**Background**

A specialist maker of robot gearing sells through dealers to small firms that build their own robot arms. These firms need a sealed strain wave reducer with a hollow input shaft for one arm joint. They have no means of setting a gear mesh or greasing it, so the unit must arrive complete and stay together in the box and on the bench. The maker is a precision gear and grinding shop that works in batches of about fifty. It can't shape internal gears or shot-peen.

**Goals**

- Reduction of 100:1 nominal; within 2% is accepted.
- 67 N m at the output with 2,000 rpm at the input, sixteen hours a day; 140 N m at start and stop, 250 N m momentarily.
- Carry a 230 N m tilting moment with no other bearing in the arm.
- Lost motion of 1 arcminute or less.
- Keep its grease in at any mounting angle.
- Works cost below 300 euros, at 5,000 units a year.

**Constraints**

- Fixed side: a 113.5 mm host bore, and twelve M4 screws on a 102 mm circle.
- Output side: a 66.5 mm register, and sixteen M4 screws on a 77 mm circle. All host screws are class 10.9.
- Motor hub: a 29 mm spigot and six M3 screws on a 33.5 mm circle. This shaft end stands at least 10 mm out of the unit.
- Far shaft end: a light encoder ring with a 28 mm spigot and six M2 screws on a 31.5 mm circle.
- A stationary cable tube, 25 mm outside, passes right through.
- Overall length at most 65 mm, shaft included; mass at most 2.5 kg.
- Ambient 0 to 70 °C.
- Motor, brake and encoder belong to the host.

**Design reasoning**

**What the joint asks of the gear**

1. *Design loads.* I size for 157 N m at start and stop and 284 N m momentarily, about an eighth over the brief. At 67 N m the motor gives 67 / (101 × 0.85) = 0.78 N m.

2. *Endless life in bending.* The toothed tube is bent twice per input turn, 4,000 times a minute. Ten million bends take 42 hours, so its stress must stay below the fatigue limit.

**Getting a cable tube through a 65 mm unit**

3. *A hat, with its flange outward.* A cup-shaped flexspline would need its diaphragm and its bolt ring between the 60 mm tube and the 38 mm shaft, 11 mm a side. The hat's diaphragm runs outward from 60 to 88 mm, and its flange lies under the host's 102 mm bolt circle.

4. *Output bearing around the tube.* Stacked end to end, shaft end, base, flexspline, bearing and cover would take 11.5 + 3 + 33 + 17.5 + 8.2 = 73 mm. With the bearing around the tube and the lower shaft bearing inside it, the unit is 55.5 mm long.

5. *Flexspline held, circular spline turning.* The flange is clamped to the host. The 202-tooth circular spline sits on the bearing's inner ring and gains two teeth on the 200-tooth flexspline each turn, which gives 101:1.

**A tube that bends without breaking**

6. *Wall.* The 42CrMo4 tube is 0.4 mm thick, with 0.6 mm left under the tooth roots. A 0.3 mm wave bends that rim by 206,000 × 0.3 × 3 × 0.3 / 30.3² = 61 MPa, before the teeth's own stiffening.

7. *Waisted diaphragm.* It thins from 0.4 mm at the tube to 0.25 mm between 70 and 80 mm diameter, so bending moves away from the corner. I estimate 190 MPa alternating against a limit of 410 MPa, still to be tested. Torque adds most shear at 70 mm diameter: 284,000 / (2π × 35² × 0.25) = 148 MPa. As the shop can't peen, the piece is barrel-finished.

8. *Teeth.* They are 0.3 module involutes. At the cam's long axis they engage 0.35 mm deep; at the short axis they pass with 0.25 mm to spare. The bent tube flares, so the tips sink 0.1 mm toward the rim and each flank falls away by 0.35 degrees from a crown.

**One bearing for the whole arm**

9. *Crossed rollers.* Two 65 mm bore ball bearings, 10 mm apart, would each see 230 / 0.010 = 23 kN, against a static rating of about 13 kN. Instead, 48 rollers of 5 mm run on an 85 mm circle. Their static radial capacity is 44 × 0.958 × 48 × 3.6 × 5 × 0.707 = 25.7 kN; times 42.5 mm, that makes 1,090 N m of tilt.

10. *A plugged loading hole.* A split outer ring would put a seam all round the raceway. One radial hole of 7.5 mm passes a roller's 6.5 mm diagonal, and a dowelled plug closes it.

**Keeping the cam central**

11. *Cam and shaft in one piece.* A floating coupling would need room between cable bore and cam, and would add play. The rigid cam must be centred by the pilots instead, each drawn with 0.01 mm of play. The cover screws are tightened with the input turning, so the mesh takes up what is left.

12. *Steel end plates.* Aluminium would save about 0.3 kg. But from 20 to 70 °C an aluminium rim would grow 110 × 11.5 × 10⁻⁶ × 50 = 0.06 mm away from the steel ring, six times the pilot play. The mass limit leaves room for C45.

13. *Shaft preload.* The cam is pulled toward the base by about 2T/D × 0.07 × tan 20°. With D at 63 mm, that is 54 N at rated torque and about 230 N at 284 N m. A wave washer gives 245 N. Under a harder pull the lower bearing meets a shoulder after 0.1 mm. A graded shim over the upper bearing absorbs the stack's length errors.

**Shipping closed, working clamped**

14. *Two sets of screws.* Four M3 screws on each side hold the unit together for the dealer. At about 3 kN each, the base's four would hold only 4 × 3 × 0.12 × 51 = 73 N m. The host's M4 screws clamp the same joints: at 5.9 kN each, twelve hold 12 × 5.9 × 0.12 × 51 = 433 N m, and sixteen on the output hold 436 N m.

15. *Seals.* Lip seals close the output gap and both shaft ends; the faster, 38 mm lip runs at 4 m/s. Four face O-rings close the clamped joints and a fifth the plug. All are nitrile. There are no cables or hoses in the unit; the host's tube has 1.5 mm a side in the 28 mm bore, which the encoder ring's spigot has to share.

**Making**

- Base plate, cover: C45 forgings, turned and milled, then zinc plated. Pilot and bearing seat are bored in one chucking.
- Flexspline: forged and tempered, turned inside while thick and outside on a mandrel, hobbed in two passes for the tapered flanks, then barrel-finished.
- Bearing rings: 100Cr6 forgings, turned, raceways hardened and ground.
- Loading plug: 100Cr6 bar, turned, milled, hardened and ground.
- Circular spline: ductile iron, turned from continuous-cast tube, which costs less than a steel forging. A broach replaces gear shaping, so the toothed bore is open at both ends. The pilots are ground on a mandrel that grips the teeth.
- Shaft: 42CrMo4 tube, turned; cam, journals and seal tracks hardened and ground in one holding.
- Bought: the 45 × 60 × 9 mm wave bearing, 6808 and 6807 C3 ball bearings, rollers, spacers, washer, shim, seals, O-rings, screws and dowel.

**Assembly and service**

1. Load rollers and spacers through the outer ring; fit the plug with its O-ring, the dowel, the main seal and the O-ring in the underside.
2. Press the wave bearing and both ball bearings on the shaft.
3. Put seal, washer and O-ring in the base, then flexspline and output bearing. Drive the base screws.
4. Lower the shaft in, which bends the flexspline oval. Lay an O-ring in the inner ring, add 28 g of grease and slide on the circular spline.
5. Measure the upper bearing's height and choose the shim. Put seal and shim in the cover and the last O-ring in the spline, then fit the cover and tighten its screws crosswise with the input at 100 rpm.

For service the cover, spline and shaft come out in reverse. Gears, cam and wave bearing are replaced as a matched set.

**Check against the brief**

- Ratio: met, 101:1 with the base held, 1% off nominal where 2% is allowed.
- 67, 140 and 250 N m: to be tested. Clamped joints hold 433 N m against 284 N m, and the diaphragm's 148 MPa of shear lies below a yield of about 0.58 × 650 = 377 MPa; tooth wear, wave bearing life and fatigue need running.
- Tilting moment: met for static strength, with 1,090 N m in the rollers; their life under it is to be tested. The worst M4 screw sees 4 × 230 / (12 × 0.102) = 752 N, well under its preload.
- Lost motion: to be tested on matched sets.
- Grease tightness: to be tested.
- Host faces: met; registers, bores and screw circles have the brief's sizes, and the motor end stands out 11.5 mm where 10 is asked.
- Cable tube: met, but the encoder spigot's wall and the running gap must share 1.5 mm a side; the buyer has to be asked for that wall.
- Length: met, 55.5 mm of 65.
- Mass: the program's 2.16 kg is that of a similar, taller unit, and the pieces add up to nearer 1.9 kg; met on either against 2.5 kg, to be weighed.
- 0 to 70 °C: the fits, all of steel or iron, are chosen for it, but the seals aren't shown to stand it. At rated load 0.15 × 163 = 24 W heats the unit above ambient. Its temperature on the host must be worked out against nitrile's 100 °C, with FKM seals if it comes out higher; warm running is to be tested.
- Cost: not costed; every piece must be priced against the 300 euros before release. The broached iron spline and the standard ball bearings serve it.

Weak spots: the unpeened flexspline has less fatigue reserve than a peened one, which stays open until it has run, and peening must be bought in if it cracks; involute teeth share load less widely than a double-arc form would; the 84 × 92 × 4 mm main seal is moulded to order; and the preload exceeds the peak pull by only 7%, less than a wave washer's usual tolerance, so a stronger washer must be chosen or each one gauged.

design.py (build123d, millimetres) builds the pieces and their assembly, and ends with product, the parts list, where each made piece names the folder of its shop programs. Its other words: bodies: what moves as one, the first standing still; joins: how the copies of a body hold; joints: a tree, each at 0 in the pose drawn; flexible: thin and springy; couples: gears, screws, belts and cables; order: each copy with the way it comes from, and how far; show: about six seconds of the product at work; stands: false if it is held, hung or bolted down; mounted: what a wall, door or bench holds; part_of: the larger machine; yearly: how many are made in a year; spec: the ratings, loads, sizes and flows of such a product; tolerances: datums, sizes and fits that matter, by piece.

FILE: design.py
"""Hat-type strain wave reducer, size 25, 100:1: sealed hollow-shaft unit with a crossed roller output bearing."""

import math

from build123d import *


# Fits and edges
PILOT_PLAY, GROUND_BAND = 0.01, 0.005  # off the male side of each pilot, which is ground within plus or minus the band
BORED_BAND = 0.012  # plus or minus, on the pilots of the two plates
BREAK = 0.3
LEAD_IN = 0.5
DRILL_POINT = 140
TAP_DRILL = {2: 1.6, 3: 2.5, 4: 3.3}
PITCH = {2: 0.4, 3: 0.5, 4: 0.7}

# Bolt circles: the host's M4 screws, and between them the M3 screws that keep the unit together
OUTER_CIRCLE, OUTER_HOLES = 102, 12
INNER_CIRCLE, INNER_HOLES = 77, 16
MOUNT_THREAD, MOUNT_HOLE = 4, 4.5
SCREWS, SCREW_THREAD, SCREW_HOLE, SCREW_RECESS = 4, 3, 3.4, 6.5
COVER_SCREW_LENGTH, BASE_SCREW_LENGTH = 16, 8

# Face grooves for O-rings of 1.5 mm cord, squeezed 23%
CORD, GROOVE_WIDTH, GROOVE_DEPTH = 1.5, 2, 1.15
FLANGE_O_RING, SPLINE_O_RING = 90, 66

# Lip seals (shaft, bore, width) and ball bearings of ISO 15 (bore, outside, width)
MAIN_SEAL, MAIN_SEAL_SUNK = (84, 92, 4), 0.3  # a slim size that the seal maker moulds to order
SEAL_FIT = 0.2  # each rubber case is so much larger than its bore
UPPER_SEAL = (35, 43, 4)
LOWER_SEAL = (38, 48, 5)
UPPER_BEARING = (35, 47, 7)  # 6807 C3: the tight seat takes up a normal clearance
LOWER_BEARING = (40, 52, 7)  # 6808 C3
BEARING_BALLS = 18
SEAL_STOP, SEAL_STOP_HEIGHT = 1, 1  # web between a seal and its bearing

# Shaft preload: the cam pulls with 54 N at rated torque, 126 N at start and stop and 228 N at the momentary peak
WASHER_D, WASHER_BORE, WASHER_STRIP, WASHER_FREE, WASHER_ROOM, WASHER_PLAY = 50, 44, 0.8, 2, 1.2, 0.3
WASHER_FORCE = 245  # N as fitted
THRUST_GAP = 0.1  # between the lower bearing and the shoulder that stops the shaft under a harder pull
SHIM_D, SHIM_BORE, SHIM = 46.8, 43, 0.2  # over the upper bearing; chosen from 0.05 to 0.6 in steps of 0.05, it sets gap and preload

# Base plate
BASE_D, BASE_HEIGHT, BASE_EDGE, BASE_MOUTH = 113.5, 8.8, 0.5, 0.5
BASE_PLATE = 3  # the rim then holds the flange, and the bearing ring on a land of 2
BASE_BOSS_D, BASE_BOSS_HEIGHT, BOSS_FILLET = 57, 14.5, 2
BASE_RECESS_DEPTH = 1.8

MODULE, PRESSURE_ANGLE, SHIFT = 0.3, 20, 3.27  # the shift leaves a rim of 0.6 under the teeth
FLEX_TEETH, SPLINE_TEETH = 200, 202
FLEX_ROOT_D, FLEX_TIP_D = MODULE * (FLEX_TEETH + 2 * SHIFT - 2.5), 62.4
SPLINE_TIP_D, SPLINE_ROOT_D = 62.3, 63.2
SPLINE_GAP = [(SPLINE_TIP_D, 0.51), (SPLINE_ROOT_D, 0.1)]  # diameter and width: the envelope of the bent flexspline's tooth
SPLINE_BORE, TOOTH_LEAD_IN = SPLINE_TIP_D - 0.1, 0.7  # before the teeth are cut
WAVE = MODULE  # the cam's rise and fall: the teeth mesh 0.35 deep at its long axis and pass by 0.25 at the short one

FLEX_BORE, FLEX_WALL, FLEX_LENGTH, FLEX_CORNER, FLEX_EDGE = 60, 0.4, 33, 1.3, 0.3
TOOTH_WIDTH, TOOTH_END = 13, 1
NECK_D, NECK_LENGTH = 61.1, 3  # the wall thickens toward the teeth, and stays under the hob
BALLS_HEIGHT = 25  # the plane of the wave bearing's balls
TOOTH_RELIEF = 0.1  # the bent tube flares, so the tips sink by this much from the balls' plane to the rim
TOOTH_TAPER = 0.35  # degrees by which each flank falls away from the crown, so that the flared tooth bears along its face
TOOTH_CROWN = FLEX_LENGTH - 3 * TOOTH_WIDTH / 4  # where the teeth are thickest
FLANGE_BORE, FLANGE_THICKNESS, FLANGE_FILLET = 88, 3, 1
# The diaphragm is waisted, so that it bends away from the corner: about 190 MPa alternating, against a fatigue limit of 410
DIAPHRAGM_WAIST, WAIST_FROM_D, WAIST_TO_D, DIAPHRAGM_RIM, DIAPHRAGM_BLEND = 0.25, 70, 80, 0.3, 20

# Crossed roller bearing
RING_D, RING_HEIGHT = 110, 17.5
RACE_D, RACE_HEIGHT, RING_GAP = 85, 6.5, 1
ROLLERS, ROLLER_D, ROLLER_LENGTH = 48, 5, 4.8  # graded to a light preload
RACE_CASE = 1.4  # depth to which both raceways are hardened, before grinding
RELIEF_WIDTH, RELIEF_DEPTH = 1, 0.3  # grinding relief at the root of each groove
SPACER_SIDE, SPACER_CORNER, SPACER_LENGTH, SPACER_HOLE, SPACER_CROWN = 4.7, 0.6, 1.8, 1.2, 18
SPACER_WEB = 0.52  # leaves 1.9 of slack in the whole row
INNER_RING_BORE, INNER_RING_EDGE, INNER_RING_LIFT = 64, 1, 1  # the ring clears the diaphragm by its lift
MOUNT_THREAD_DEPTH, MOUNT_DRILL_DEPTH = 7, 8.1
SCREW_THREAD_DEPTH, SCREW_DRILL_DEPTH = 6, 7.5
PLUG_D, PLUG_PLAY, PLUG_ANGLE, PLUG_SUNK = 7.5, 0.01, 120, 0.3
PLUG_HEAD_D, PLUG_HEAD_LENGTH, PLUG_HEAD_PLAY = 8.5, 3, 0.05  # the head stops on a shoulder in the ring
PLUG_RELIEF = 0.005  # its piece of the raceway lies flush, or up to twice this behind the ring's
PLUG_RUN_OUT = 0.55  # the depth of its grinding relief
PLUG_O_RING, PLUG_CORD, PLUG_GROOVE_WIDTH = 7, 1, 1.4  # squeezed 25%; on the head, so that it never crosses the dowel's hole
PLUG_THREAD, PLUG_THREAD_DEPTH, PLUG_DRILL_DEPTH = 2, 2, 2.6  # for the handle that sets, turns and pulls the plug
DOWEL_D, DOWEL_LENGTH, DOWEL_SUNK, DOWEL_FIT = 3, 12, 0.5, 0.008  # m6 in honed holes; the flexspline's flange shuts it in
DOWEL_CIRCLE, DOWEL_REAM_DEPTH, DOWEL_DRILL = 99, 13, 2.7  # drilled through, so that a punch can drive the dowel out

# Circular spline
SPLINE_D, SPLINE_HEIGHT = 85, 11
SPIGOT_D, SPIGOT_LENGTH, SPIGOT_SEAT_DEPTH = SPLINE_O_RING, 4, 4.5

# Cover
COVER_D, COVER_PLATE, COVER_RIM, COVER_EDGE = 89, 4.7, 2.2, 0.6
COVER_BOSS_D, COVER_BOSS_HEIGHT, COVER_BOSS_EDGE, COVER_BOSS_FILLET = 66.5, 3.5, 0.8, 0.4
COVER_HUB_D, COVER_HUB_LENGTH = 52, 3
POCKET_D, POCKET_DEPTH, POCKET_FILLET = 65, 2, 1  # room for the flexspline's rim and for grease
COVER_RECESS_DEPTH = 3.3

# Hollow shaft
SHAFT_LENGTH, SHAFT_PROUD = 55.5, 11.5  # how far the motor end stands out of the base
UPPER_END_D, UPPER_BORE, UPPER_CIRCLE, UPPER_THREAD, UPPER_THREAD_DEPTH = 34.9, 28, 31.5, 2, 4
LOWER_END_D, LOWER_BORE, LOWER_CIRCLE, LOWER_THREAD, LOWER_THREAD_DEPTH = 37.96, 29, 33.5, 3, 6
END_HOLES, END_DRILL_PAST = 6, 1.5
BORE_STEP = 34
LOWER_SEAT_D, UPPER_SEAT_D = LOWER_BEARING[0] + 0.01, UPPER_BEARING[0] + 0.01  # k5 bearing seats
WAIST_D, COLLAR_D, COLLAR_WIDTH, SHOULDER_D = 42.5, 46.6, 1.5, 37.5
SHAFT_FILLET = 0.8

# Cam and wave bearing
CAM_D, CAM_WIDTH, WAVE_BEARING_WIDTH, WAVE_RING = 45, 6.4, 9, 1.3
CAM_FIT, CAM_LEAD_IN = 0.03, 0.8  # tight in the bearing's inner ring, which the cone draws oval as it goes on
CAM_RELIEF_D = 44  # run-out for the grinding wheel, next to the collar
WAVE_RING_EDGE = 0.4  # with the flexspline's mouth it catches the oval ring with 0.4 to spare
BALLS, BALL_D = 23, 6
CAGE_WIDTH, CAGE_HEIGHT, CAGE_SUNK = 2.4, 6, 0.2

# Heights in the stack, from the motor end of the shaft
Z_BASE = SHAFT_PROUD
Z_FLEX = Z_BASE + BASE_PLATE
Z_OUTER_RING = Z_FLEX + FLANGE_THICKNESS
Z_RACE = Z_OUTER_RING + RACE_HEIGHT
Z_INNER_RING = Z_OUTER_RING + INNER_RING_LIFT
Z_SPLINE = Z_INNER_RING + RING_HEIGHT
Z_COVER = Z_SPLINE + SPLINE_HEIGHT
Z_BALLS = Z_FLEX + BALLS_HEIGHT
MAIN_SEAL_SEAT = RING_HEIGHT - MAIN_SEAL_SUNK - MAIN_SEAL[2]
BASE_WASHER_SEAT = LOWER_SEAL[2] + SEAL_STOP
BASE_SHOULDER = BASE_WASHER_SEAT + WASHER_ROOM - THRUST_GAP
COVER_TOP = COVER_PLATE + COVER_BOSS_HEIGHT
COVER_SEAL_SEAT = COVER_TOP - UPPER_SEAL[2]
COVER_BEARING_SEAT = COVER_SEAL_SEAT - SEAL_STOP + SHIM
Z_LOWER_BEARING = Z_BASE + BASE_WASHER_SEAT + WASHER_ROOM
Z_UPPER_BEARING = Z_COVER + COVER_BEARING_SEAT - SHIM - UPPER_BEARING[2]
Z_CAM = Z_BALLS - CAM_WIDTH / 2
Z_LOWER_SEAT, Z_WAIST = Z_LOWER_BEARING - LEAD_IN, Z_LOWER_BEARING + LOWER_BEARING[2]
Z_COLLAR, Z_UPPER_END = Z_CAM - COLLAR_WIDTH, Z_UPPER_BEARING + UPPER_BEARING[2]

RATIO = SPLINE_TEETH / (SPLINE_TEETH - FLEX_TEETH)  # 101 input turns to one of the circular spline; 100, the other way, with the spline held

INPUT_ANGLE, OUTPUT_PITCHES = 18, 39
OUTPUT_ANGLE = OUTPUT_PITCHES * 360 / SPLINE_TEETH + INPUT_ANGLE / RATIO

RACE_REACH = ROLLER_D / math.sqrt(2)  # from the rollers' circle to the root of a 90 degree groove
OUTER_RING_BORE, INNER_RING_D = RACE_D + RING_GAP, RACE_D - RING_GAP
SPACER_CIRCLE = RACE_D * math.cos(math.pi / ROLLERS)  # each spacer lies on the chord between its rollers
PLUG_END = RING_D / 2 - PLUG_SUNK
PLUG_SHOULDER, PLUG_GROOVE_AT = PLUG_END - PLUG_HEAD_LENGTH, PLUG_END - PLUG_HEAD_LENGTH / 2
CAM_LONG, CAM_SHORT = (CAM_D + CAM_FIT) / 2 + WAVE, (CAM_D + CAM_FIT) / 2 - WAVE
# The diaphragm's underside, from the tube's corner to the flange: diameter, height, radius
DIAPHRAGM = [(FLEX_BORE, FLANGE_THICKNESS - FLEX_WALL, FLEX_CORNER + FLEX_WALL), (WAIST_FROM_D, FLANGE_THICKNESS - DIAPHRAGM_WAIST, DIAPHRAGM_BLEND),
             (WAIST_TO_D, FLANGE_THICKNESS - DIAPHRAGM_WAIST, DIAPHRAGM_BLEND), (FLANGE_BORE, FLANGE_THICKNESS - DIAPHRAGM_RIM, FLANGE_FILLET)]


def outline(corners):
    """Points (radius, z) through corners (diameter, z) or (diameter, z, chamfer)."""
    spots = [Vector(corner[0] / 2, corner[1]) for corner in corners]
    points = []
    for k, (corner, spot) in enumerate(zip(corners, spots)):
        if len(corner) == 2:
            points.append(spot)
        else:
            points += [spot + (spots[n % len(spots)] - spot).normalized() * corner[2] for n in (k - 1, k + 1)]
    return [(point.X, point.Y) for point in points]


def section(corners, fillets=()):
    """The half section of a turned piece; fillets are (diameter, z, radius)."""
    with BuildSketch(Plane.XZ) as half:
        with BuildLine():
            Polyline(outline(corners), close=True)
        make_face()
        for d, z, radius in fillets:
            fillet(half.vertices().sort_by_distance((d / 2, z, 0))[0], radius)
    return half.sketch


def annulus(outside, bore, z=0.0, wave=0.0):
    """A flat ring at height z; with wave, its edges are ellipses that stand so far out along x."""
    with BuildSketch(Plane.XY.offset(z)) as ring:
        for d, mode in ((outside, Mode.ADD), (bore, Mode.SUBTRACT)):
            if wave:
                Ellipse(d / 2 + wave, d / 2 - wave, mode=mode)
            else:
                Circle(d / 2, mode=mode)
    return ring.sketch


def toothed(count, flank):
    """The corners of a toothed disc; flank lists (diameter, width) of one tooth from root to tip."""
    side = [(d / 2, math.degrees(math.asin(width / d))) for d, width in flank]
    tooth = [(radius, -angle) for radius, angle in side] + side[::-1]
    return [polar(radius, angle + 360 * k / count) for k in range(count) for radius, angle in tooth]


def polar(radius, angle):
    return radius * math.cos(math.radians(angle)), radius * math.sin(math.radians(angle))


def mounting_holes(circle, count):
    """The host's holes stand half a pitch off the unit's own screws."""
    return PolarLocations(circle / 2, count, start_angle=180 / count)


def screw_holes(circle):
    return PolarLocations(circle / 2, SCREWS)


def tapped_hole(thread, depth, drill_depth):
    """Goes down from z = 0, and ends in the drill's point."""
    drill = TAP_DRILL[thread]
    point = drill / 2 / math.tan(math.radians(DRILL_POINT / 2))
    with BuildPart() as hole:
        revolve(section([(0, 0), (thread, 0), (thread, -depth), (drill, -depth), (drill, -drill_depth), (0, -drill_depth - point)]), Axis.Z)
    return hole.part


def raceway(side, z):
    """Corners of a 90 degree groove at height z, going up; side is 1 in the outer ring and -1 in the inner."""
    mouth, root = RACE_REACH - RING_GAP / 2, RELIEF_WIDTH / 2
    half = [(RING_GAP / 2, mouth), (RACE_REACH - root, root), (RACE_REACH + RELIEF_DEPTH, root)]
    return [(RACE_D + 2 * side * out, z - high) for out, high in half] + [(RACE_D + 2 * side * out, z + high) for out, high in half[::-1]]


def involute_width(d):
    """The width of a flexspline tooth at diameter d."""
    def involute(angle):
        return math.tan(angle) - angle

    pressure = math.radians(PRESSURE_ANGLE)
    return d * ((math.pi / 2 + 2 * SHIFT * math.tan(pressure)) / FLEX_TEETH + involute(pressure) - involute(math.acos(MODULE * FLEX_TEETH * math.cos(pressure) / d)))


def make_base_plate():
    stop, recess = LOWER_SEAL[1] - 2 * SEAL_STOP_HEIGHT, WASHER_D + WASHER_PLAY
    with BuildPart() as base:
        revolve(section([
            (LOWER_SEAL[1], 0, LEAD_IN), (BASE_D, 0, BASE_EDGE), (BASE_D, BASE_HEIGHT, BASE_EDGE),
            (RING_D, BASE_HEIGHT, BASE_MOUTH), (RING_D, BASE_PLATE), (BASE_BOSS_D, BASE_PLATE),
            (BASE_BOSS_D, BASE_BOSS_HEIGHT, LEAD_IN), (LOWER_BEARING[1], BASE_BOSS_HEIGHT, LEAD_IN),
            (LOWER_BEARING[1], BASE_SHOULDER), (recess, BASE_SHOULDER), (recess, BASE_WASHER_SEAT),
            (stop, BASE_WASHER_SEAT), (stop, LOWER_SEAL[2]), (LOWER_SEAL[1], LOWER_SEAL[2]),
        ], fillets=[(BASE_BOSS_D, BASE_PLATE, BOSS_FILLET)]), Axis.Z)
        extrude(annulus(FLANGE_O_RING + 2 * GROOVE_WIDTH, FLANGE_O_RING, BASE_PLATE), -GROOVE_DEPTH, mode=Mode.SUBTRACT)
        with mounting_holes(OUTER_CIRCLE, OUTER_HOLES):
            Hole(MOUNT_HOLE / 2)
        with Locations(Rot(180, 0, 0)), screw_holes(OUTER_CIRCLE):
            CounterBoreHole(SCREW_HOLE / 2, SCREW_RECESS / 2, BASE_RECESS_DEPTH)
    return base.part


def make_flexspline():
    # Drawn round, as it is cut; in the unit the wave generator bends its toothed end into mesh
    tube, band = FLEX_BORE + 2 * FLEX_WALL, FLEX_LENGTH - TOOTH_WIDTH
    with BuildPart() as gaps:
        extrude(annulus(FLEX_TIP_D + 2, FLEX_BORE, band), TOOTH_WIDTH)
        for z in (band, TOOTH_CROWN, FLEX_LENGTH):
            thinner = 2 * abs(z - TOOTH_CROWN) * math.tan(math.radians(TOOTH_TAPER))
            with BuildSketch(Plane.XY.offset(z)):
                Polygon(*toothed(FLEX_TEETH, [(d, involute_width(d) - thinner) for d in (FLEX_ROOT_D, FLEX_TIP_D + 0.02)]), align=None)
        loft(ruled=True, mode=Mode.SUBTRACT)
    with BuildPart() as flexspline:
        revolve(section([
            (FLANGE_BORE, 0, BREAK), (RING_D - PILOT_PLAY, 0, BREAK), (RING_D - PILOT_PLAY, FLANGE_THICKNESS, BREAK),
            (tube, FLANGE_THICKNESS), (tube, band - NECK_LENGTH), (NECK_D, band), (FLEX_TIP_D, band + TOOTH_END), (FLEX_TIP_D, BALLS_HEIGHT),
            (FLEX_TIP_D - 2 * TOOTH_RELIEF, FLEX_LENGTH, BREAK), (FLEX_BORE, FLEX_LENGTH, FLEX_EDGE), *(corner[:2] for corner in DIAPHRAGM),
        ], fillets=[(tube, FLANGE_THICKNESS, FLEX_CORNER), *DIAPHRAGM]), Axis.Z)
        with mounting_holes(OUTER_CIRCLE, OUTER_HOLES):
            Hole(MOUNT_HOLE / 2)
        with screw_holes(OUTER_CIRCLE):
            Hole(SCREW_HOLE / 2)
        add(gaps.part, mode=Mode.SUBTRACT)
    return flexspline.part


def make_outer_ring():
    thread = Rot(180, 0, 0) * tapped_hole(SCREW_THREAD, SCREW_THREAD_DEPTH, SCREW_DRILL_DEPTH)
    with BuildPart() as loading_hole:
        revolve(section([
            (0, 0), (PLUG_D, 0), (PLUG_D, PLUG_SHOULDER), (PLUG_HEAD_D, PLUG_SHOULDER),
            (PLUG_HEAD_D, RING_D / 2 - LEAD_IN), (PLUG_HEAD_D + 2 * LEAD_IN, RING_D / 2), (0, RING_D / 2),
        ]), Axis.Z)
    with BuildPart() as ring:
        revolve(section([
            (MAIN_SEAL[1], RING_HEIGHT, BREAK), (RING_D - PILOT_PLAY, RING_HEIGHT, LEAD_IN), (RING_D - PILOT_PLAY, 0, BREAK),
            (OUTER_RING_BORE, 0, BREAK), *raceway(1, RACE_HEIGHT), (OUTER_RING_BORE, MAIN_SEAL_SEAT, BREAK), (MAIN_SEAL[1], MAIN_SEAL_SEAT),
        ], fillets=[(MAIN_SEAL[1], MAIN_SEAL_SEAT, LEAD_IN)]), Axis.Z)
        extrude(annulus(FLANGE_O_RING + 2 * GROOVE_WIDTH, FLANGE_O_RING), GROOVE_DEPTH, mode=Mode.SUBTRACT)
        with mounting_holes(OUTER_CIRCLE, OUTER_HOLES):
            Hole(MOUNT_HOLE / 2)
        with screw_holes(OUTER_CIRCLE):
            add(thread, mode=Mode.SUBTRACT)
        # Loading hole for the rollers, and the hole of the dowel that locks its plug
        with Locations(Plane((0, 0, RACE_HEIGHT), z_dir=(*polar(1, PLUG_ANGLE), 0))):
            add(loading_hole.part, mode=Mode.SUBTRACT)
        with Locations(Pos(*polar(DOWEL_CIRCLE / 2, PLUG_ANGLE)) * Rot(180, 0, 0)):
            CounterBoreHole(DOWEL_DRILL / 2, DOWEL_D / 2, DOWEL_REAM_DEPTH)
    return ring.part


def make_loading_plug():
    """Lies along x, with the origin on the bearing's axis; its inner end completes the outer raceway."""
    reach = RACE_REACH + PLUG_RELIEF
    body, head = PLUG_D - PLUG_PLAY, PLUG_HEAD_D - PLUG_HEAD_PLAY
    thread = Pos(PLUG_END, 0) * Rot(0, 90, 0) * tapped_hole(PLUG_THREAD, PLUG_THREAD_DEPTH, PLUG_DRILL_DEPTH)
    with BuildPart() as plug:
        with BuildSketch(Plane.YZ.offset(PLUG_SHOULDER)):
            Circle(body / 2)
        extrude(amount=OUTER_RING_BORE / 2 - PLUG_SHOULDER)
        with BuildSketch(Plane.YZ.offset(PLUG_SHOULDER)):
            Circle(head / 2)
        extrude(amount=PLUG_HEAD_LENGTH)
        ends = plug.faces().filter_by(Axis.X).sort_by(Axis.X)
        chamfer(ends[0].edges() + ends[-1].edges(), BREAK)
        with BuildSketch(Plane.YZ.offset(PLUG_GROOVE_AT)):
            Circle(PLUG_HEAD_D / 2)
            Circle(PLUG_O_RING / 2, mode=Mode.SUBTRACT)
        extrude(amount=PLUG_GROOVE_WIDTH / 2, both=True, mode=Mode.SUBTRACT)
        add(thread, mode=Mode.SUBTRACT)
        revolve(section([(RACE_D, -reach), (RACE_D + 2 * reach, 0), (RACE_D, reach)]), Axis.Z, mode=Mode.SUBTRACT)
        with Locations((RACE_D / 2, 0)):
            Box(2 * (RACE_REACH + PLUG_RUN_OUT), PLUG_D, RELIEF_WIDTH, mode=Mode.SUBTRACT)
        with Locations((DOWEL_CIRCLE / 2, 0)):
            Hole(DOWEL_D / 2)
    return plug.part


def make_inner_ring():
    rebate = SPIGOT_D + 2 * GROOVE_WIDTH
    mount_thread = Pos(0, 0, RING_HEIGHT) * tapped_hole(MOUNT_THREAD, MOUNT_THREAD_DEPTH, MOUNT_DRILL_DEPTH)
    screw_thread = Pos(0, 0, RING_HEIGHT) * tapped_hole(SCREW_THREAD, SCREW_THREAD_DEPTH, SCREW_DRILL_DEPTH)
    with BuildPart() as ring:
        revolve(section([
            (INNER_RING_BORE, 0, INNER_RING_EDGE), (INNER_RING_D, 0, BREAK), *raceway(-1, RACE_HEIGHT - INNER_RING_LIFT),
            (INNER_RING_D, RING_HEIGHT, LEAD_IN), (rebate, RING_HEIGHT), (rebate, RING_HEIGHT - GROOVE_DEPTH),
            (SPIGOT_D, RING_HEIGHT - GROOVE_DEPTH, BREAK), (SPIGOT_D, RING_HEIGHT - SPIGOT_SEAT_DEPTH), (INNER_RING_BORE, RING_HEIGHT - SPIGOT_SEAT_DEPTH),
        ]), Axis.Z)
        with mounting_holes(INNER_CIRCLE, INNER_HOLES):
            add(mount_thread, mode=Mode.SUBTRACT)
        with screw_holes(INNER_CIRCLE):
            add(screw_thread, mode=Mode.SUBTRACT)
    return ring.part


def make_circular_spline():
    with BuildPart() as spline:
        revolve(section([
            (SPLINE_BORE, -SPIGOT_LENGTH, TOOTH_LEAD_IN), (SPIGOT_D - PILOT_PLAY, -SPIGOT_LENGTH, BREAK), (SPIGOT_D - PILOT_PLAY, 0),
            (SPLINE_D - PILOT_PLAY, 0, BREAK), (SPLINE_D - PILOT_PLAY, SPLINE_HEIGHT, BREAK), (SPLINE_BORE, SPLINE_HEIGHT, TOOTH_LEAD_IN),
        ]), Axis.Z)
        extrude(annulus(SPLINE_O_RING + 2 * GROOVE_WIDTH, SPLINE_O_RING, SPLINE_HEIGHT), -GROOVE_DEPTH, mode=Mode.SUBTRACT)
        with mounting_holes(INNER_CIRCLE, INNER_HOLES):
            Hole(MOUNT_HOLE / 2)
        with screw_holes(INNER_CIRCLE):
            Hole(SCREW_HOLE / 2)
        with BuildSketch(Plane.XY.offset(-SPIGOT_LENGTH)):
            Polygon(*toothed(SPLINE_TEETH, SPLINE_GAP), align=None)
        extrude(amount=SPIGOT_LENGTH + SPLINE_HEIGHT, mode=Mode.SUBTRACT)
    return spline.part


def make_cover():
    stop = UPPER_SEAL[1] - 2 * SEAL_STOP_HEIGHT
    with BuildPart() as cover:
        revolve(section([
            (UPPER_BEARING[1], -COVER_HUB_LENGTH, LEAD_IN), (COVER_HUB_D, -COVER_HUB_LENGTH, LEAD_IN), (COVER_HUB_D, POCKET_DEPTH), (POCKET_D, POCKET_DEPTH),
            (POCKET_D, 0), (SPLINE_D, 0), (SPLINE_D, -COVER_RIM, BREAK), (COVER_D, -COVER_RIM, BREAK), (COVER_D, COVER_PLATE, COVER_EDGE),
            (COVER_BOSS_D, COVER_PLATE), (COVER_BOSS_D, COVER_TOP, COVER_BOSS_EDGE), (UPPER_SEAL[1], COVER_TOP, BREAK),
            (UPPER_SEAL[1], COVER_SEAL_SEAT), (stop, COVER_SEAL_SEAT), (stop, COVER_BEARING_SEAT), (UPPER_BEARING[1], COVER_BEARING_SEAT),
        ], fillets=[(COVER_BOSS_D, COVER_PLATE, COVER_BOSS_FILLET), (COVER_HUB_D, POCKET_DEPTH, POCKET_FILLET), (POCKET_D, POCKET_DEPTH, POCKET_FILLET)]), Axis.Z)
        with mounting_holes(INNER_CIRCLE, INNER_HOLES):
            Hole(MOUNT_HOLE / 2)
        with Locations((0, 0, COVER_PLATE)), screw_holes(INNER_CIRCLE):
            CounterBoreHole(SCREW_HOLE / 2, SCREW_RECESS / 2, COVER_RECESS_DEPTH)
    return cover.part


def make_hollow_shaft():
    upper_thread = Pos(0, 0, SHAFT_LENGTH) * tapped_hole(UPPER_THREAD, UPPER_THREAD_DEPTH, UPPER_THREAD_DEPTH + END_DRILL_PAST)
    lower_thread = Rot(180, 0, 0) * tapped_hole(LOWER_THREAD, LOWER_THREAD_DEPTH, LOWER_THREAD_DEPTH + END_DRILL_PAST)
    cam_blank, cam_top = 2 * (CAM_LONG + BREAK), Z_CAM + CAM_WIDTH
    with BuildPart() as shaft:
        revolve(section([
            (LOWER_BORE, 0, BREAK), (LOWER_END_D, 0, LEAD_IN), (LOWER_END_D, Z_LOWER_SEAT), (LOWER_SEAT_D, Z_LOWER_SEAT, LEAD_IN),
            (LOWER_SEAT_D, Z_WAIST), (WAIST_D, Z_WAIST, BREAK), (WAIST_D, Z_COLLAR), (COLLAR_D, Z_COLLAR, BREAK),
            (COLLAR_D, Z_CAM), (CAM_RELIEF_D, Z_CAM), (CAM_RELIEF_D, Z_CAM + RELIEF_WIDTH), (cam_blank, Z_CAM + RELIEF_WIDTH), (cam_blank, cam_top, CAM_LEAD_IN + BREAK),
            (SHOULDER_D, cam_top), (SHOULDER_D, Z_UPPER_BEARING), (UPPER_SEAT_D, Z_UPPER_BEARING),
            (UPPER_SEAT_D, Z_UPPER_END), (UPPER_END_D, Z_UPPER_END + LEAD_IN), (UPPER_END_D, SHAFT_LENGTH, BREAK),
            (UPPER_BORE, SHAFT_LENGTH, BREAK), (UPPER_BORE, BORE_STEP + 1), (LOWER_BORE, BORE_STEP),
        ], fillets=[(WAIST_D, Z_COLLAR, SHAFT_FILLET)]), Axis.Z)
        with BuildSketch(Plane.XY.offset(Z_CAM)):
            Circle(COLLAR_D / 2 + 1)
            Ellipse(CAM_LONG, CAM_SHORT, mode=Mode.SUBTRACT)
        extrude(amount=CAM_WIDTH, mode=Mode.SUBTRACT)
        with PolarLocations(UPPER_CIRCLE / 2, END_HOLES):
            add(upper_thread, mode=Mode.SUBTRACT)
        with PolarLocations(LOWER_CIRCLE / 2, END_HOLES):
            add(lower_thread, mode=Mode.SUBTRACT)
    return shaft.part


# Bought parts

BALL_CIRCLE = (CAM_D + FLEX_BORE) / 2


def ball_places():
    """The balls lie on an ellipse, evenly spaced."""
    return [Pos((BALL_CIRCLE / 2 + WAVE) * x, (BALL_CIRCLE / 2 - WAVE) * y) for x, y in (polar(1, 360 * k / BALLS) for k in range(BALLS))]


def wave_ring(outside, bore, width, wave, seat):
    """A grooved ring of the flexible bearing, oval by wave; the side that seats, 0 the bore or 1 the outside, is chamfered."""
    with BuildPart() as ring:
        extrude(annulus(outside, bore, -width / 2, wave), width)
        chamfer([end.edges().sort_by(SortBy.LENGTH)[seat] for end in ring.faces().filter_by(Axis.Z)], WAVE_RING_EDGE if seat else BREAK)
        with BuildSketch(Plane((BALL_CIRCLE / 2 + wave, 0, 0), x_dir=(0, 0, 1), z_dir=(0, 1, 0))):
            Circle(BALL_D / 2 + 0.01)
        sweep(path=Edge.make_ellipse(BALL_CIRCLE / 2 + wave, BALL_CIRCLE / 2 - wave), mode=Mode.SUBTRACT)
    return ring.part


def make_wave_bearing_inner_ring():
    """Pressed on the cam, whose oval it keeps."""
    return wave_ring(CAM_D + 2 * WAVE_RING, CAM_D, CAM_WIDTH, WAVE, 0)


def make_wave_bearing_outer_ring():
    # Stays with the flexspline and is drawn unbent like it, so the balls at the long axis stand into it by the wave that they press
    return wave_ring(FLEX_BORE, FLEX_BORE - 2 * WAVE_RING, WAVE_BEARING_WIDTH, 0, 1)


def make_wave_bearing_ball():
    with BuildPart() as ball:
        Sphere(BALL_D / 2)
    return ball.part


def make_wave_bearing_cage():
    """A nylon crown that snaps over the balls from below."""
    with BuildPart() as cage:
        extrude(annulus(BALL_CIRCLE + CAGE_WIDTH, BALL_CIRCLE - CAGE_WIDTH, CAGE_SUNK - WAVE_BEARING_WIDTH / 2, WAVE), CAGE_HEIGHT)
        with Locations(*ball_places()):
            Sphere(BALL_D / 2 + 0.05, mode=Mode.SUBTRACT)
    return cage.part


def make_roller():
    with BuildPart() as roller:
        Cylinder(ROLLER_D / 2, ROLLER_LENGTH)
        chamfer(roller.edges().filter_by(GeomType.CIRCLE), BREAK)
    return roller.part


def make_roller_spacer():
    """Square like the raceway. Lies along y, with a crowned saddle for each of its two crossed rollers and a grease hole."""
    centre = SPACER_CROWN - (ROLLER_D + SPACER_WEB) / 2
    with BuildPart() as spacer:
        with BuildSketch(Plane.XZ):
            RectangleRounded(SPACER_SIDE, SPACER_SIDE, SPACER_CORNER)
            Circle(SPACER_HOLE / 2, mode=Mode.SUBTRACT)
        extrude(amount=SPACER_LENGTH / 2, both=True)
        with Locations(Pos(0, centre) * Rot(0, 90, 0), Pos(0, -centre)):
            Torus(SPACER_CROWN, ROLLER_D / 2, mode=Mode.SUBTRACT)
    return spacer.part


def ball_bearing(bore, outside, width):
    """Inner ring with its balls, and outer ring with its shields."""
    high = (outside - bore) / 2
    pitch, ball, ring = bore + high, 0.58 * high, 0.25 * high
    with BuildPart() as inner:
        revolve(section([(bore, 0, BREAK), (bore + 2 * ring, 0), (bore + 2 * ring, width), (bore, width, BREAK)]), Axis.Z)
        with Locations((0, 0, width / 2)), PolarLocations(pitch / 2 - 0.02, BEARING_BALLS):
            Sphere(ball / 2)
    with BuildPart() as outer:
        shield, land = bore + 2 * ring + 0.1, outside - 2 * ring
        revolve(section([
            (land, 0), (outside, 0, BREAK), (outside, width, BREAK), (land, width), (land, width - 0.3), (shield, width - 0.3), (shield, width - 0.7),
            (land, width - 0.7), (land, 0.7), (shield, 0.7), (shield, 0.3), (land, 0.3),
        ]), Axis.Z)
        with Locations((0, 0, width / 2)):
            Torus(pitch / 2, ball / 2, mode=Mode.SUBTRACT)
    return inner.part, outer.part


def lip_seal(shaft, bore, width):
    """A rubber-covered case with its back upward, a shallow groove in the back, and a lip that grips the shaft."""
    with BuildPart() as seal:
        revolve(section([
            (bore + SEAL_FIT, 0, LEAD_IN), (bore + SEAL_FIT, width, 0.2), (bore - 2, width), (bore - 2.4, width - 0.3), (shaft + 3.4, width - 0.3), (shaft + 3, width),
            (shaft + 0.8, width), (shaft + 0.2, width - 0.6), (shaft + 1, width - 1.4), (shaft - 0.3, 1.2), (shaft + 0.8, 0.5), (shaft + 3, 0.5),
            (shaft + 3, width - 1.4), (bore - 2.2, width - 1.4), (bore - 2.2, 0),
        ]), Axis.Z)
    return seal.part


def make_wave_washer():
    """Four waves; its crests are drawn into the bearing that they preload."""
    rise, wave_length = WASHER_ROOM - WASHER_STRIP + 0.2, (WASHER_D + WASHER_BORE) / 4
    crest = [(k * wave_length / 8, rise * (1 + math.cos(k * math.pi / 4)) / 2) for k in range(-10, 11)]
    with BuildPart() as washer:
        with BuildSketch(Plane.XZ):
            with BuildLine():
                under = Spline(crest)
                over = Spline([(x, z + WASHER_STRIP) for x, z in crest])
                Line(under @ 0, over @ 0)
                Line(under @ 1, over @ 1)
            make_face()
        extrude(amount=WASHER_D, both=True)
        extrude(annulus(WASHER_D, WASHER_BORE), 2 * WASHER_ROOM, both=True, mode=Mode.INTERSECT)
    return washer.part


def make_shim():
    with BuildPart() as shim:
        extrude(annulus(SHIM_D, SHIM_BORE), SHIM)
    return shim.part


def o_ring(bore, cord=CORD):
    with BuildPart() as ring:
        Torus((bore + cord) / 2, cord / 2)
    return ring.part


def make_cover_screw():
    """ISO 4762 M3."""
    with BuildPart() as screw:
        revolve(section([(0, -COVER_SCREW_LENGTH), (SCREW_THREAD, -COVER_SCREW_LENGTH, BREAK), (SCREW_THREAD, 0), (5.5, 0), (5.5, 3, 0.25), (0, 3)]), Axis.Z)
        with BuildSketch(Plane.XY.offset(3)):
            RegularPolygon(2.5 / 2, 6, major_radius=False)
        extrude(amount=-1.65, mode=Mode.SUBTRACT)
    return screw.part


def make_base_screw():
    """ISO 7380 M3."""
    with BuildPart() as screw:
        revolve(section([(0, -BASE_SCREW_LENGTH), (SCREW_THREAD, -BASE_SCREW_LENGTH, BREAK), (SCREW_THREAD, 0), (5.7, 0), (5.7, 0.25), (5.2, 0.7), (2.6, 1.65), (0, 1.65)]), Axis.Z)
        with BuildSketch(Plane.XY.offset(1.65)):
            RegularPolygon(2 / 2, 6, major_radius=False)
        extrude(amount=-1, mode=Mode.SUBTRACT)
    return screw.part


def make_dowel():
    """ISO 2338."""
    with BuildPart() as dowel:
        revolve(section([(0, 0), (DOWEL_D + DOWEL_FIT, 0, BREAK), (DOWEL_D + DOWEL_FIT, DOWEL_LENGTH, BREAK), (0, DOWEL_LENGTH)]), Axis.Z)
    return dowel.part


def in_raceway(step, circle=RACE_D):
    """The place that lies so many roller pitches on from the loading hole."""
    return Rot(0, 0, PLUG_ANGLE + 360 * step / ROLLERS) * Pos(circle / 2, 0, Z_RACE)

if __name__ == "__main__":
    at_output, at_input = Rot(0, 0, OUTPUT_ANGLE), Rot(0, 0, INPUT_ANGLE)
    at_balls, at_plug = at_input * Pos(0, 0, Z_BALLS), Rot(0, 0, PLUG_ANGLE) * Pos(0, 0, Z_RACE)
    roller, spacer, ball = make_roller(), make_roller_spacer(), make_wave_bearing_ball()
    cover_screw, base_screw = make_cover_screw(), make_base_screw()
    flange_o_ring, spline_o_ring = o_ring(FLANGE_O_RING), o_ring(SPLINE_O_RING)
    lower_inner, lower_outer = ball_bearing(*LOWER_BEARING)
    upper_inner, upper_outer = ball_bearing(*UPPER_BEARING)
    assembly = Compound(children=[
        Pos(0, 0, Z_BASE) * make_base_plate(),  # Base plate-1
        Pos(0, 0, Z_FLEX) * make_flexspline(),  # Flexspline-1
        Pos(0, 0, Z_OUTER_RING) * make_outer_ring(),  # Bearing outer ring-1
        at_plug * make_loading_plug(),  # Loading plug-1
        at_plug * Pos(PLUG_GROOVE_AT, 0) * Rot(0, 90, 0) * o_ring(PLUG_O_RING, PLUG_CORD),  # Plug O-ring-1
        Pos(*polar(DOWEL_CIRCLE / 2, PLUG_ANGLE), Z_OUTER_RING + DOWEL_SUNK) * make_dowel(),  # Dowel-1
        *[in_raceway(k) * Rot(0, 45 + 90 * (k % 2), 0) * roller for k in range(ROLLERS)],  # Roller
        *[in_raceway(k + 0.5, SPACER_CIRCLE) * Rot(0, 45 + 90 * (k % 2), 0) * spacer for k in range(ROLLERS)],  # Roller spacer
        at_output * Pos(0, 0, Z_INNER_RING) * make_inner_ring(),  # Bearing inner ring-1
        at_output * Pos(0, 0, Z_SPLINE) * make_circular_spline(),  # Circular spline-1
        at_output * Pos(0, 0, Z_COVER) * make_cover(),  # Cover-1
        at_input * make_hollow_shaft(),  # Hollow shaft-1
        at_balls * make_wave_bearing_inner_ring(),  # Wave bearing inner ring-1
        at_balls * make_wave_bearing_outer_ring(),  # Wave bearing outer ring-1
        at_balls * make_wave_bearing_cage(),  # Wave bearing cage-1
        *[at_balls * place * ball for place in ball_places()],  # Wave bearing ball
        Pos(0, 0, Z_LOWER_BEARING) * lower_inner,  # Lower bearing inner ring-1
        Pos(0, 0, Z_LOWER_BEARING) * lower_outer,  # Lower bearing outer ring-1
        Pos(0, 0, Z_UPPER_BEARING) * upper_inner,  # Upper bearing inner ring-1
        Pos(0, 0, Z_UPPER_BEARING) * upper_outer,  # Upper bearing outer ring-1
        Pos(0, 0, Z_BASE + BASE_WASHER_SEAT) * make_wave_washer(),  # Wave washer-1
        Pos(0, 0, Z_UPPER_END) * make_shim(),  # Shim-1
        Pos(0, 0, Z_OUTER_RING + MAIN_SEAL_SEAT) * lip_seal(*MAIN_SEAL),  # Main seal-1
        Pos(0, 0, Z_COVER + COVER_SEAL_SEAT) * lip_seal(*UPPER_SEAL),  # Upper seal-1
        Pos(0, 0, Z_BASE + LOWER_SEAL[2]) * Rot(180, 0, 0) * lip_seal(*LOWER_SEAL),  # Lower seal-1
        *[Pos(0, 0, z) * flange_o_ring for z in (Z_FLEX - GROOVE_DEPTH / 2, Z_OUTER_RING + GROOVE_DEPTH / 2)],  # Flange O-ring
        *[Pos(0, 0, z) * spline_o_ring for z in (Z_SPLINE - GROOVE_DEPTH / 2, Z_COVER - GROOVE_DEPTH / 2)],  # Spline O-ring
        *[at_output * place * Pos(0, 0, Z_COVER + COVER_PLATE - COVER_RECESS_DEPTH) * cover_screw for place in screw_holes(INNER_CIRCLE)],  # Cover screw, thread lock
        *[place * Pos(0, 0, Z_BASE + BASE_RECESS_DEPTH) * Rot(180, 0, 0) * base_screw for place in screw_holes(OUTER_CIRCLE)],  # Base screw, thread lock
    ])


def copies(piece, count):
    return [f"{piece}-{k + 1}" for k in range(count)]


def threads(places, d, z, depth):
    return [{"male": False, "d": d, "pitch": PITCH[d], "from": [p.position.X, p.position.Y, z], "to": [p.position.X, p.position.Y, z + depth]} for p in places]


def loading_steps():
    """Rollers and spacers go in at the loading hole in turn, and are pushed on along the raceway, the farthest first."""
    way_in = {"from": [*polar(1, PLUG_ANGLE), 0], "travel": 20}
    steps = [{"put": [f"{'Roller spacer' if half % 2 else 'Roller'}-{half // 2 % ROLLERS + 1}"], **way_in,
              "turn": {"at": [0, 0, Z_RACE], "axis": UP, "angle": -180 * half / ROLLERS}} for half in [*range(2 * ROLLERS - 2, 0, -1), -1]]
    # The row's slack is gathered at the hole for the last roller.
    gathered = {f"Roller spacer-{k}": [*polar((SPACER_LENGTH - SPACER_WEB) / 2, PLUG_ANGLE + turn), 0] for k, turn in ((1, 90), (ROLLERS, -90))}
    return [*steps, {"put": ["Roller-1"], **way_in, "aside": gathered}]


def fit(d, z, size, position=0.03, ra=0.8, angle=0):
    return {"at": [*polar(d / 2, angle), z], "size": size, "position": position, "ra": ra}


def true_fit(d, z, size=(-GROUND_BAND, GROUND_BAND), ra=0.4, angle=0):
    """A ground face that centres the cam in the teeth; those of one piece are ground in one holding, and the small ones run truest."""
    return fit(d, z, size, GROUND_BAND if d < FLEX_BORE else 2 * GROUND_BAND, ra, angle)


def flat(d, z, place=0.01, ra=0.8, angle=0):
    return {"at": [*polar(d / 2, angle), z], "place": place, "ra": ra}


def raceway_fits(side, z):
    """Both flanks, at the rollers' mid-length; the rollers' grade takes up their size."""
    return [true_fit(RACE_D + side * RACE_REACH, z + way * RACE_REACH / 2, ra=0.2) for way in (-1, 1)]


def plug_fit(radius, z, angle, d, size):
    return {"at": [*polar(radius, angle), z], "d": d, "size": size, "position": 0.01, "ra": 0.8}


RATED_TORQUE, EFFICIENCY = 67, 0.85  # N m at the output, at 2000 rpm of the input
UP, DOWN = [0, 0, 1], [0, 0, -1]
WAVE_BEARING = f"flexible ball bearing {CAM_D}x{FLEX_BORE}x{WAVE_BEARING_WIDTH}, inner ring {CAM_WIDTH} wide"
WAVE_BEARING_PARTS = ["Wave bearing outer ring-1", "Wave bearing inner ring-1", "Wave bearing cage-1", *copies("Wave bearing ball", BALLS)]
COVER_SCREWS, BASE_SCREWS = copies("Cover screw, thread lock", SCREWS), copies("Base screw, thread lock", SCREWS)

product = {
    "name": "Hollow-shaft strain wave reducer, size 25, 100:1",
    "yearly": 5000,
    "part_of": "robot joint",
    "stands": False,
    "mounted": ["Base plate-1"],
    "pieces": {
        "Base plate": {"folder": "base_plate", "material": "steel C45", "finish": "zinc steel"},
        "Flexspline": {"folder": "flexspline", "material": "alloy steel 42CrMo4", "finish": "steel"},
        "Bearing outer ring": {"folder": "outer_ring", "material": "bearing steel 100Cr6", "finish": "polished steel",
                               "threads": threads(screw_holes(OUTER_CIRCLE), SCREW_THREAD, 0, SCREW_THREAD_DEPTH)},
        "Loading plug": {"folder": "loading_plug", "material": "bearing steel 100Cr6", "finish": "polished steel"},
        "Bearing inner ring": {"folder": "inner_ring", "material": "bearing steel 100Cr6", "finish": "steel",
                               "threads": threads(screw_holes(INNER_CIRCLE), SCREW_THREAD, RING_HEIGHT, -SCREW_THREAD_DEPTH)
                               + threads(mounting_holes(INNER_CIRCLE, INNER_HOLES), MOUNT_THREAD, RING_HEIGHT, -MOUNT_THREAD_DEPTH)},
        "Circular spline": {"folder": "circular_spline", "material": "ductile iron", "finish": "steel"},
        "Cover": {"folder": "cover", "material": "steel C45", "finish": "zinc steel"},
        "Hollow shaft": {"folder": "hollow_shaft", "material": "alloy steel 42CrMo4", "finish": "polished steel"},
        "Roller": {"bought": f"cylindrical bearing roller {ROLLER_D}x{ROLLER_LENGTH}", "material": "bearing steel 100Cr6", "finish": "steel", "grams": 0.73},
        "Roller spacer": {"bought": f"crossed roller spacer for {ROLLER_D} mm rollers", "material": "PA6", "finish": "white plastic", "grams": 0.02},
        "Wave bearing inner ring": {"bought": WAVE_BEARING, "material": "bearing steel 100Cr6", "finish": "steel", "grams": 9},
        "Wave bearing outer ring": {"bought": WAVE_BEARING, "material": "bearing steel 100Cr6", "finish": "steel", "grams": 15},
        "Wave bearing cage": {"bought": WAVE_BEARING, "material": "PA6", "finish": "#d8cf9a plastic", "grams": 1},
        "Wave bearing ball": {"bought": WAVE_BEARING, "material": "bearing steel 100Cr6", "finish": "steel", "grams": 0.9},
        "Lower bearing inner ring": {"bought": "ball bearing 6808ZZ C3 40x52x7", "material": "bearing steel 100Cr6", "finish": "steel", "grams": 15},
        "Lower bearing outer ring": {"bought": "ball bearing 6808ZZ C3 40x52x7", "material": "bearing steel 100Cr6", "finish": "steel", "grams": 17},
        "Upper bearing inner ring": {"bought": "ball bearing 6807ZZ C3 35x47x7", "material": "bearing steel 100Cr6", "finish": "steel", "grams": 13},
        "Upper bearing outer ring": {"bought": "ball bearing 6807ZZ C3 35x47x7", "material": "bearing steel 100Cr6", "finish": "steel", "grams": 15},
        "Wave washer": {"bought": f"wave spring washer {WASHER_D}x{WASHER_BORE}x{WASHER_STRIP}, free height {WASHER_FREE}, {WASHER_FORCE} N at {WASHER_ROOM}", "material": "spring steel", "finish": "blackened steel", "grams": 2.8, "flexible": True},
        "Shim": {"bought": f"bearing shim ring {SHIM_D}x{SHIM_BORE}x{SHIM}", "material": "spring steel", "finish": "steel", "grams": 0.4},
        "Main seal": {"bought": "rotary shaft seal 84x92x4 NBR", "material": "rubber NBR", "finish": "black rubber", "grams": 10},
        "Upper seal": {"bought": "rotary shaft seal 35x43x4 NBR", "material": "rubber NBR", "finish": "black rubber", "grams": 4},
        "Lower seal": {"bought": "rotary shaft seal 38x48x5 NBR", "material": "rubber NBR", "finish": "black rubber", "grams": 6},
        "Flange O-ring": {"bought": f"ORING {FLANGE_O_RING}x{CORD}", "material": "rubber NBR"},
        "Spline O-ring": {"bought": f"ORING {SPLINE_O_RING}x{CORD}", "material": "rubber NBR"},
        "Plug O-ring": {"bought": f"ORING {PLUG_O_RING}x{PLUG_CORD}", "material": "rubber NBR"},
        "Cover screw, thread lock": {"bought": f"ISO4762 M{SCREW_THREAD}x{COVER_SCREW_LENGTH}", "finish": "blackened steel"},
        "Base screw, thread lock": {"bought": f"ISO7380 M{SCREW_THREAD}x{BASE_SCREW_LENGTH}", "finish": "blackened steel"},
        "Dowel": {"bought": f"ISO2338 {DOWEL_D}x{DOWEL_LENGTH}"},
    },
    "bodies": {
        "housing": ["Base plate-1"],
        "output": ["Bearing inner ring-1", "Circular spline-1", "Cover-1", "Upper bearing outer ring-1", "Shim-1", "Upper seal-1", *copies("Spline O-ring", 2), *COVER_SCREWS],
        "wave generator": ["Hollow shaft-1", "Lower bearing inner ring-1", "Upper bearing inner ring-1", *WAVE_BEARING_PARTS[1:]],
    },
    "joins": [
        ["Dowel-1", "Bearing outer ring-1", "press"],
        ["Main seal-1", "Bearing outer ring-1", "press"],
        ["Upper seal-1", "Cover-1", "press"],
        ["Lower seal-1", "Base plate-1", "press"],
        ["Wave bearing inner ring-1", "Hollow shaft-1", "press"],
        ["Lower bearing inner ring-1", "Hollow shaft-1", "press"],
        ["Upper bearing inner ring-1", "Hollow shaft-1", "press"],
    ],
    "joints": [
        {"name": "input", "type": "hinge", "on": "housing", "moves": "wave generator", "at": [0, 0, Z_BALLS], "axis": UP},
        {"name": "output", "type": "hinge", "on": "housing", "moves": "output", "at": [0, 0, Z_RACE], "axis": UP},
    ],
    # Motor, brake, encoder and cables belong to the host joint, whose 12 + 16 M4 screws carry the torque.
    # The shaft has no teeth: its cam bends the fixed flexspline into the circular spline, which gains two teeth at each turn
    "couples": [{"follows": "output", "drive": "input", "ratio": 1 / RATIO, "between": ["Circular spline-1", "Hollow shaft-1"]}],
    # Gears, cam and wave bearing are matched as a set to take out the backlash, and a cone on each shaft end guards the seal's lip.
    # The wave generator goes in first and bends the flexspline, so the circular spline drops over two opposite zones of teeth.
    # The shim is chosen by the height of the upper bearing over the spline, with the shaft pressed down on its stop; 28 g of grease go in
    # The cover screws are drawn down crosswise in steps with the input at 100 rpm, so the mesh centres spline and cam within the pilots' play.
    "order": [
        {"group": "plug", "steps": [
            {"put": ["Loading plug-1"]},
            {"put": ["Plug O-ring-1"], "from": [*polar(1, PLUG_ANGLE), 0], "travel": 10},
        ]},
        {"group": "output bearing", "steps": [
            {"put": ["Bearing outer ring-1"]},
            {"put": ["Bearing inner ring-1"], "from": UP, "travel": 25},
            *loading_steps(),
            {"put": ["@plug"], "from": [*polar(1, PLUG_ANGLE), 0], "travel": 20},
            {"put": ["Dowel-1"], "from": DOWN, "travel": 20},
            {"put": ["Main seal-1"], "from": UP, "travel": 15},
            {"put": ["Flange O-ring-2"], "from": DOWN, "travel": 10},
        ]},
        {"group": "wave generator", "steps": [
            {"put": ["Hollow shaft-1"]},
            {"put": WAVE_BEARING_PARTS, "from": UP, "travel": 30},
            {"put": ["Upper bearing inner ring-1", "Upper bearing outer ring-1"], "from": UP, "travel": 20},
            {"put": ["Lower bearing inner ring-1", "Lower bearing outer ring-1"], "from": DOWN, "travel": 35},
        ]},
        {"group": "cover", "steps": [
            {"put": ["Cover-1"]},
            {"put": ["Upper seal-1"], "from": UP, "travel": 10},
            {"put": ["Shim-1"], "from": DOWN, "travel": 15},
        ]},
        {"put": ["Base plate-1"]},
        {"put": ["Lower seal-1"], "from": DOWN, "travel": 10},
        {"put": ["Wave washer-1"], "from": UP, "travel": 15},
        {"put": ["Flange O-ring-1"], "from": UP, "travel": 15},
        {"put": ["Flexspline-1"], "from": UP, "travel": 20},
        {"put": ["@output bearing"], "from": UP, "travel": 35},
        {"put": BASE_SCREWS, "from": DOWN, "travel": 20},
        {"put": ["@wave generator"], "from": UP, "travel": 55},
        {"put": ["Spline O-ring-1"], "from": UP, "travel": 25},
        {"put": ["Circular spline-1"], "from": UP, "travel": 30},
        {"put": ["Spline O-ring-2"], "from": UP, "travel": 15},
        {"put": ["@cover"], "from": UP, "travel": 20},
        {"put": COVER_SCREWS, "from": UP, "travel": 25},
    ],
    "show": [
        {"move": {"input": 720}, "seconds": 1.5},
        {"move": {"input": 180 * RATIO}, "seconds": 3},
        {"move": {"input": 90 * RATIO}, "seconds": 1.5},
    ],
    "tolerances": {
        # The host centres on the 113.5 rim and on the cover's boss or rim, all h7. Each plate's pilot and bearing seat are bored in one chucking, so they run true within 0.01.
        "Base plate": {"general": "ISO 2768-fH", "datums": [[RING_D / 2 - 1, 0, BASE_PLATE], [RING_D / 2, 0, BASE_PLATE + 2]], "features": [
            fit(RING_D, BASE_PLATE + 2, [-BORED_BAND, BORED_BAND], 0.01), fit(LOWER_BEARING[1], BASE_SHOULDER + 4, "H6", 0.01), fit(LOWER_SEAL[1], LOWER_SEAL[2] / 2, "H8", 0.05),
            fit(BASE_D, BASE_HEIGHT / 2, "h7"), flat(RING_D - 2, 0, 0.02), flat((RING_D + BASE_D) / 2, BASE_HEIGHT, 0.05),
            flat(LOWER_BEARING[1] - 0.8, BASE_SHOULDER, 0.02), flat(WASHER_D - 2, BASE_WASHER_SEAT, 0.02)]},
        # Wall and diaphragm are held within 0.02. One mandrel in the bore carries the piece for turning and hobbing; the teeth are sorted over pins in steps of 0.005.
        "Flexspline": {"general": "ISO 2768-fH", "datums": [[RING_D / 2 - 1, 0, FLANGE_THICKNESS], [FLEX_BORE / 2, 0, BALLS_HEIGHT]], "features": [
            fit(RING_D - PILOT_PLAY, FLANGE_THICKNESS / 2, [-GROUND_BAND, GROUND_BAND], 0.01), fit(FLANGE_BORE, 1, "H7"),
            fit(FLEX_BORE, BALLS_HEIGHT, "JS6", 0.01, 0.4), fit(FLEX_BORE + 2 * FLEX_WALL, FLEX_LENGTH / 3, "js6", 0.01, 0.4),
            fit(FLEX_TIP_D, TOOTH_CROWN, "h6", 0.01), fit(FLEX_ROOT_D, BALLS_HEIGHT, [-0.01, 0.01], 0.01, angle=180 / FLEX_TEETH),
            flat((WAIST_FROM_D + WAIST_TO_D) / 2, FLANGE_THICKNESS - DIAPHRAGM_WAIST, ra=0.4), flat(WAIST_FROM_D, FLANGE_THICKNESS, 0.005, 0.4), flat(RING_D - 2, 0)]},
        "Bearing outer ring": {"general": "ISO 2768-fH", "datums": [[RING_D / 2 - 1, 0, 0], [(RING_D - PILOT_PLAY) / 2, 0, RING_HEIGHT / 2]], "features": [
            true_fit(RING_D - PILOT_PLAY, RING_HEIGHT / 2), *raceway_fits(1, RACE_HEIGHT), fit(MAIN_SEAL[1], MAIN_SEAL_SEAT + 2, "H8", 0.05), flat(RING_D - 2, RING_HEIGHT),
            plug_fit(DOWEL_CIRCLE / 2 - DOWEL_D, RACE_HEIGHT, PLUG_ANGLE, PLUG_D, "H6"), plug_fit(PLUG_GROOVE_AT, RACE_HEIGHT, PLUG_ANGLE, PLUG_HEAD_D, "H7"),
            plug_fit(DOWEL_CIRCLE / 2, DOWEL_LENGTH - 1, PLUG_ANGLE, DOWEL_D, "JS6"), flat(2 * PLUG_SHOULDER, RACE_HEIGHT + (PLUG_D + PLUG_HEAD_D) / 4, 0.03, angle=PLUG_ANGLE)]},
        # Each plug's shoulder is ground to suit its ring, and the dowel's hole is then honed through both.
        "Loading plug": {"general": "ISO 2768-fH", "datums": [[PLUG_SHOULDER, 0, (PLUG_D + PLUG_HEAD_D) / 4], [DOWEL_CIRCLE / 2 - DOWEL_D, 0, (PLUG_D - PLUG_PLAY) / 2]], "features": [
            plug_fit(DOWEL_CIRCLE / 2 - DOWEL_D, 0, 0, PLUG_D - PLUG_PLAY, "js5"), plug_fit(DOWEL_CIRCLE / 2, 0, 0, DOWEL_D, "JS6"), *raceway_fits(1, 0)]},
        "Bearing inner ring": {"general": "ISO 2768-fH", "datums": [[INNER_RING_D / 2 - 1, 0, RING_HEIGHT], [SPIGOT_D / 2, 0, RING_HEIGHT - 2.5]], "features": [
            true_fit(SPIGOT_D, RING_HEIGHT - 2.5), *raceway_fits(-1, RACE_HEIGHT - INNER_RING_LIFT), fit(INNER_RING_D, RING_HEIGHT - 4, "h8", ra=0.4)]},
        # Both pilots are ground with the spline on a toothed mandrel, so they run true to the teeth; 85 lies within h6.
        "Circular spline": {"general": "ISO 2768-fH", "datums": [[SPLINE_D / 2 - 1, 0, 0], [(SPIGOT_D - PILOT_PLAY) / 2, 0, -SPIGOT_LENGTH / 2]], "features": [
            true_fit(SPIGOT_D - PILOT_PLAY, -SPIGOT_LENGTH / 2), true_fit(SPLINE_D - PILOT_PLAY, SPLINE_HEIGHT / 2), flat(SPLINE_D - 2, SPLINE_HEIGHT),
            fit(SPLINE_TIP_D, SPLINE_HEIGHT / 2, [-0.01, 0.01], 0.01, angle=180 / SPLINE_TEETH)]},
        "Cover": {"general": "ISO 2768-fH", "datums": [[SPLINE_D / 2 - 1, 0, 0], [SPLINE_D / 2, 0, -COVER_RIM / 2]], "features": [
            fit(SPLINE_D, -COVER_RIM / 2, [-BORED_BAND, BORED_BAND], 0.01), fit(UPPER_BEARING[1], 0, "JS6", 0.01), fit(UPPER_SEAL[1], COVER_SEAL_SEAT + 2, "H8", 0.05),
            fit(COVER_BOSS_D, COVER_PLATE + COVER_BOSS_HEIGHT / 2, "h7"), fit(COVER_D, COVER_PLATE / 2, "h7"),
            flat(COVER_D - 4, COVER_PLATE, 0.02), flat(UPPER_BEARING[1] - 2, COVER_BEARING_SEAT, 0.02)]},
        # The cam is gauged at both lobes and at both flanks.
        "Hollow shaft": {"general": "ISO 2768-fH", "datums": [[WAIST_D / 2 - 0.7, 0, Z_WAIST], [LOWER_SEAT_D / 2, 0, Z_WAIST - 3]], "features": [
            true_fit(LOWER_SEAT_D, Z_WAIST - 3, "js5"), true_fit(UPPER_SEAT_D, Z_UPPER_END - 3, "js5"),
            true_fit(2 * CAM_LONG, Z_BALLS), true_fit(2 * CAM_SHORT, Z_BALLS, [-0.02, 0.02], angle=90),
            fit(LOWER_END_D, SHAFT_PROUD, "js7", 0.01, 0.4), fit(UPPER_END_D, SHAFT_LENGTH - 2, "js7", 0.01, 0.4),
            fit(LOWER_BORE, SHAFT_PROUD, "H7"), fit(UPPER_BORE, Z_UPPER_END, "H7"), flat(SHOULDER_D - 1, Z_UPPER_BEARING, 0.03)]},
        "together": [["Bearing outer ring", "Loading plug"]],
    },
    "spec": {
        "size": [BASE_D, BASE_D, SHAFT_LENGTH],
        "grams": 2160,
        "rpm": 2000,
        "celsius": [0, 70],
        "mates": [["Base plate-1", f"PCD {OUTER_CIRCLE}"], ["Cover-1", f"PCD {INNER_CIRCLE}"], ["Hollow shaft-1", f"PCD {LOWER_CIRCLE}"]],
        "loads": [{"joint": "output", "newton_metres": RATED_TORQUE}],
        "work": [{"drive": "input", "by": "motor", "out": "output", "travel": 360 / RATIO, "newtons": 1000 * RATED_TORQUE, "rated": 1000 * RATED_TORQUE / RATIO / EFFICIENCY}],
    },
}
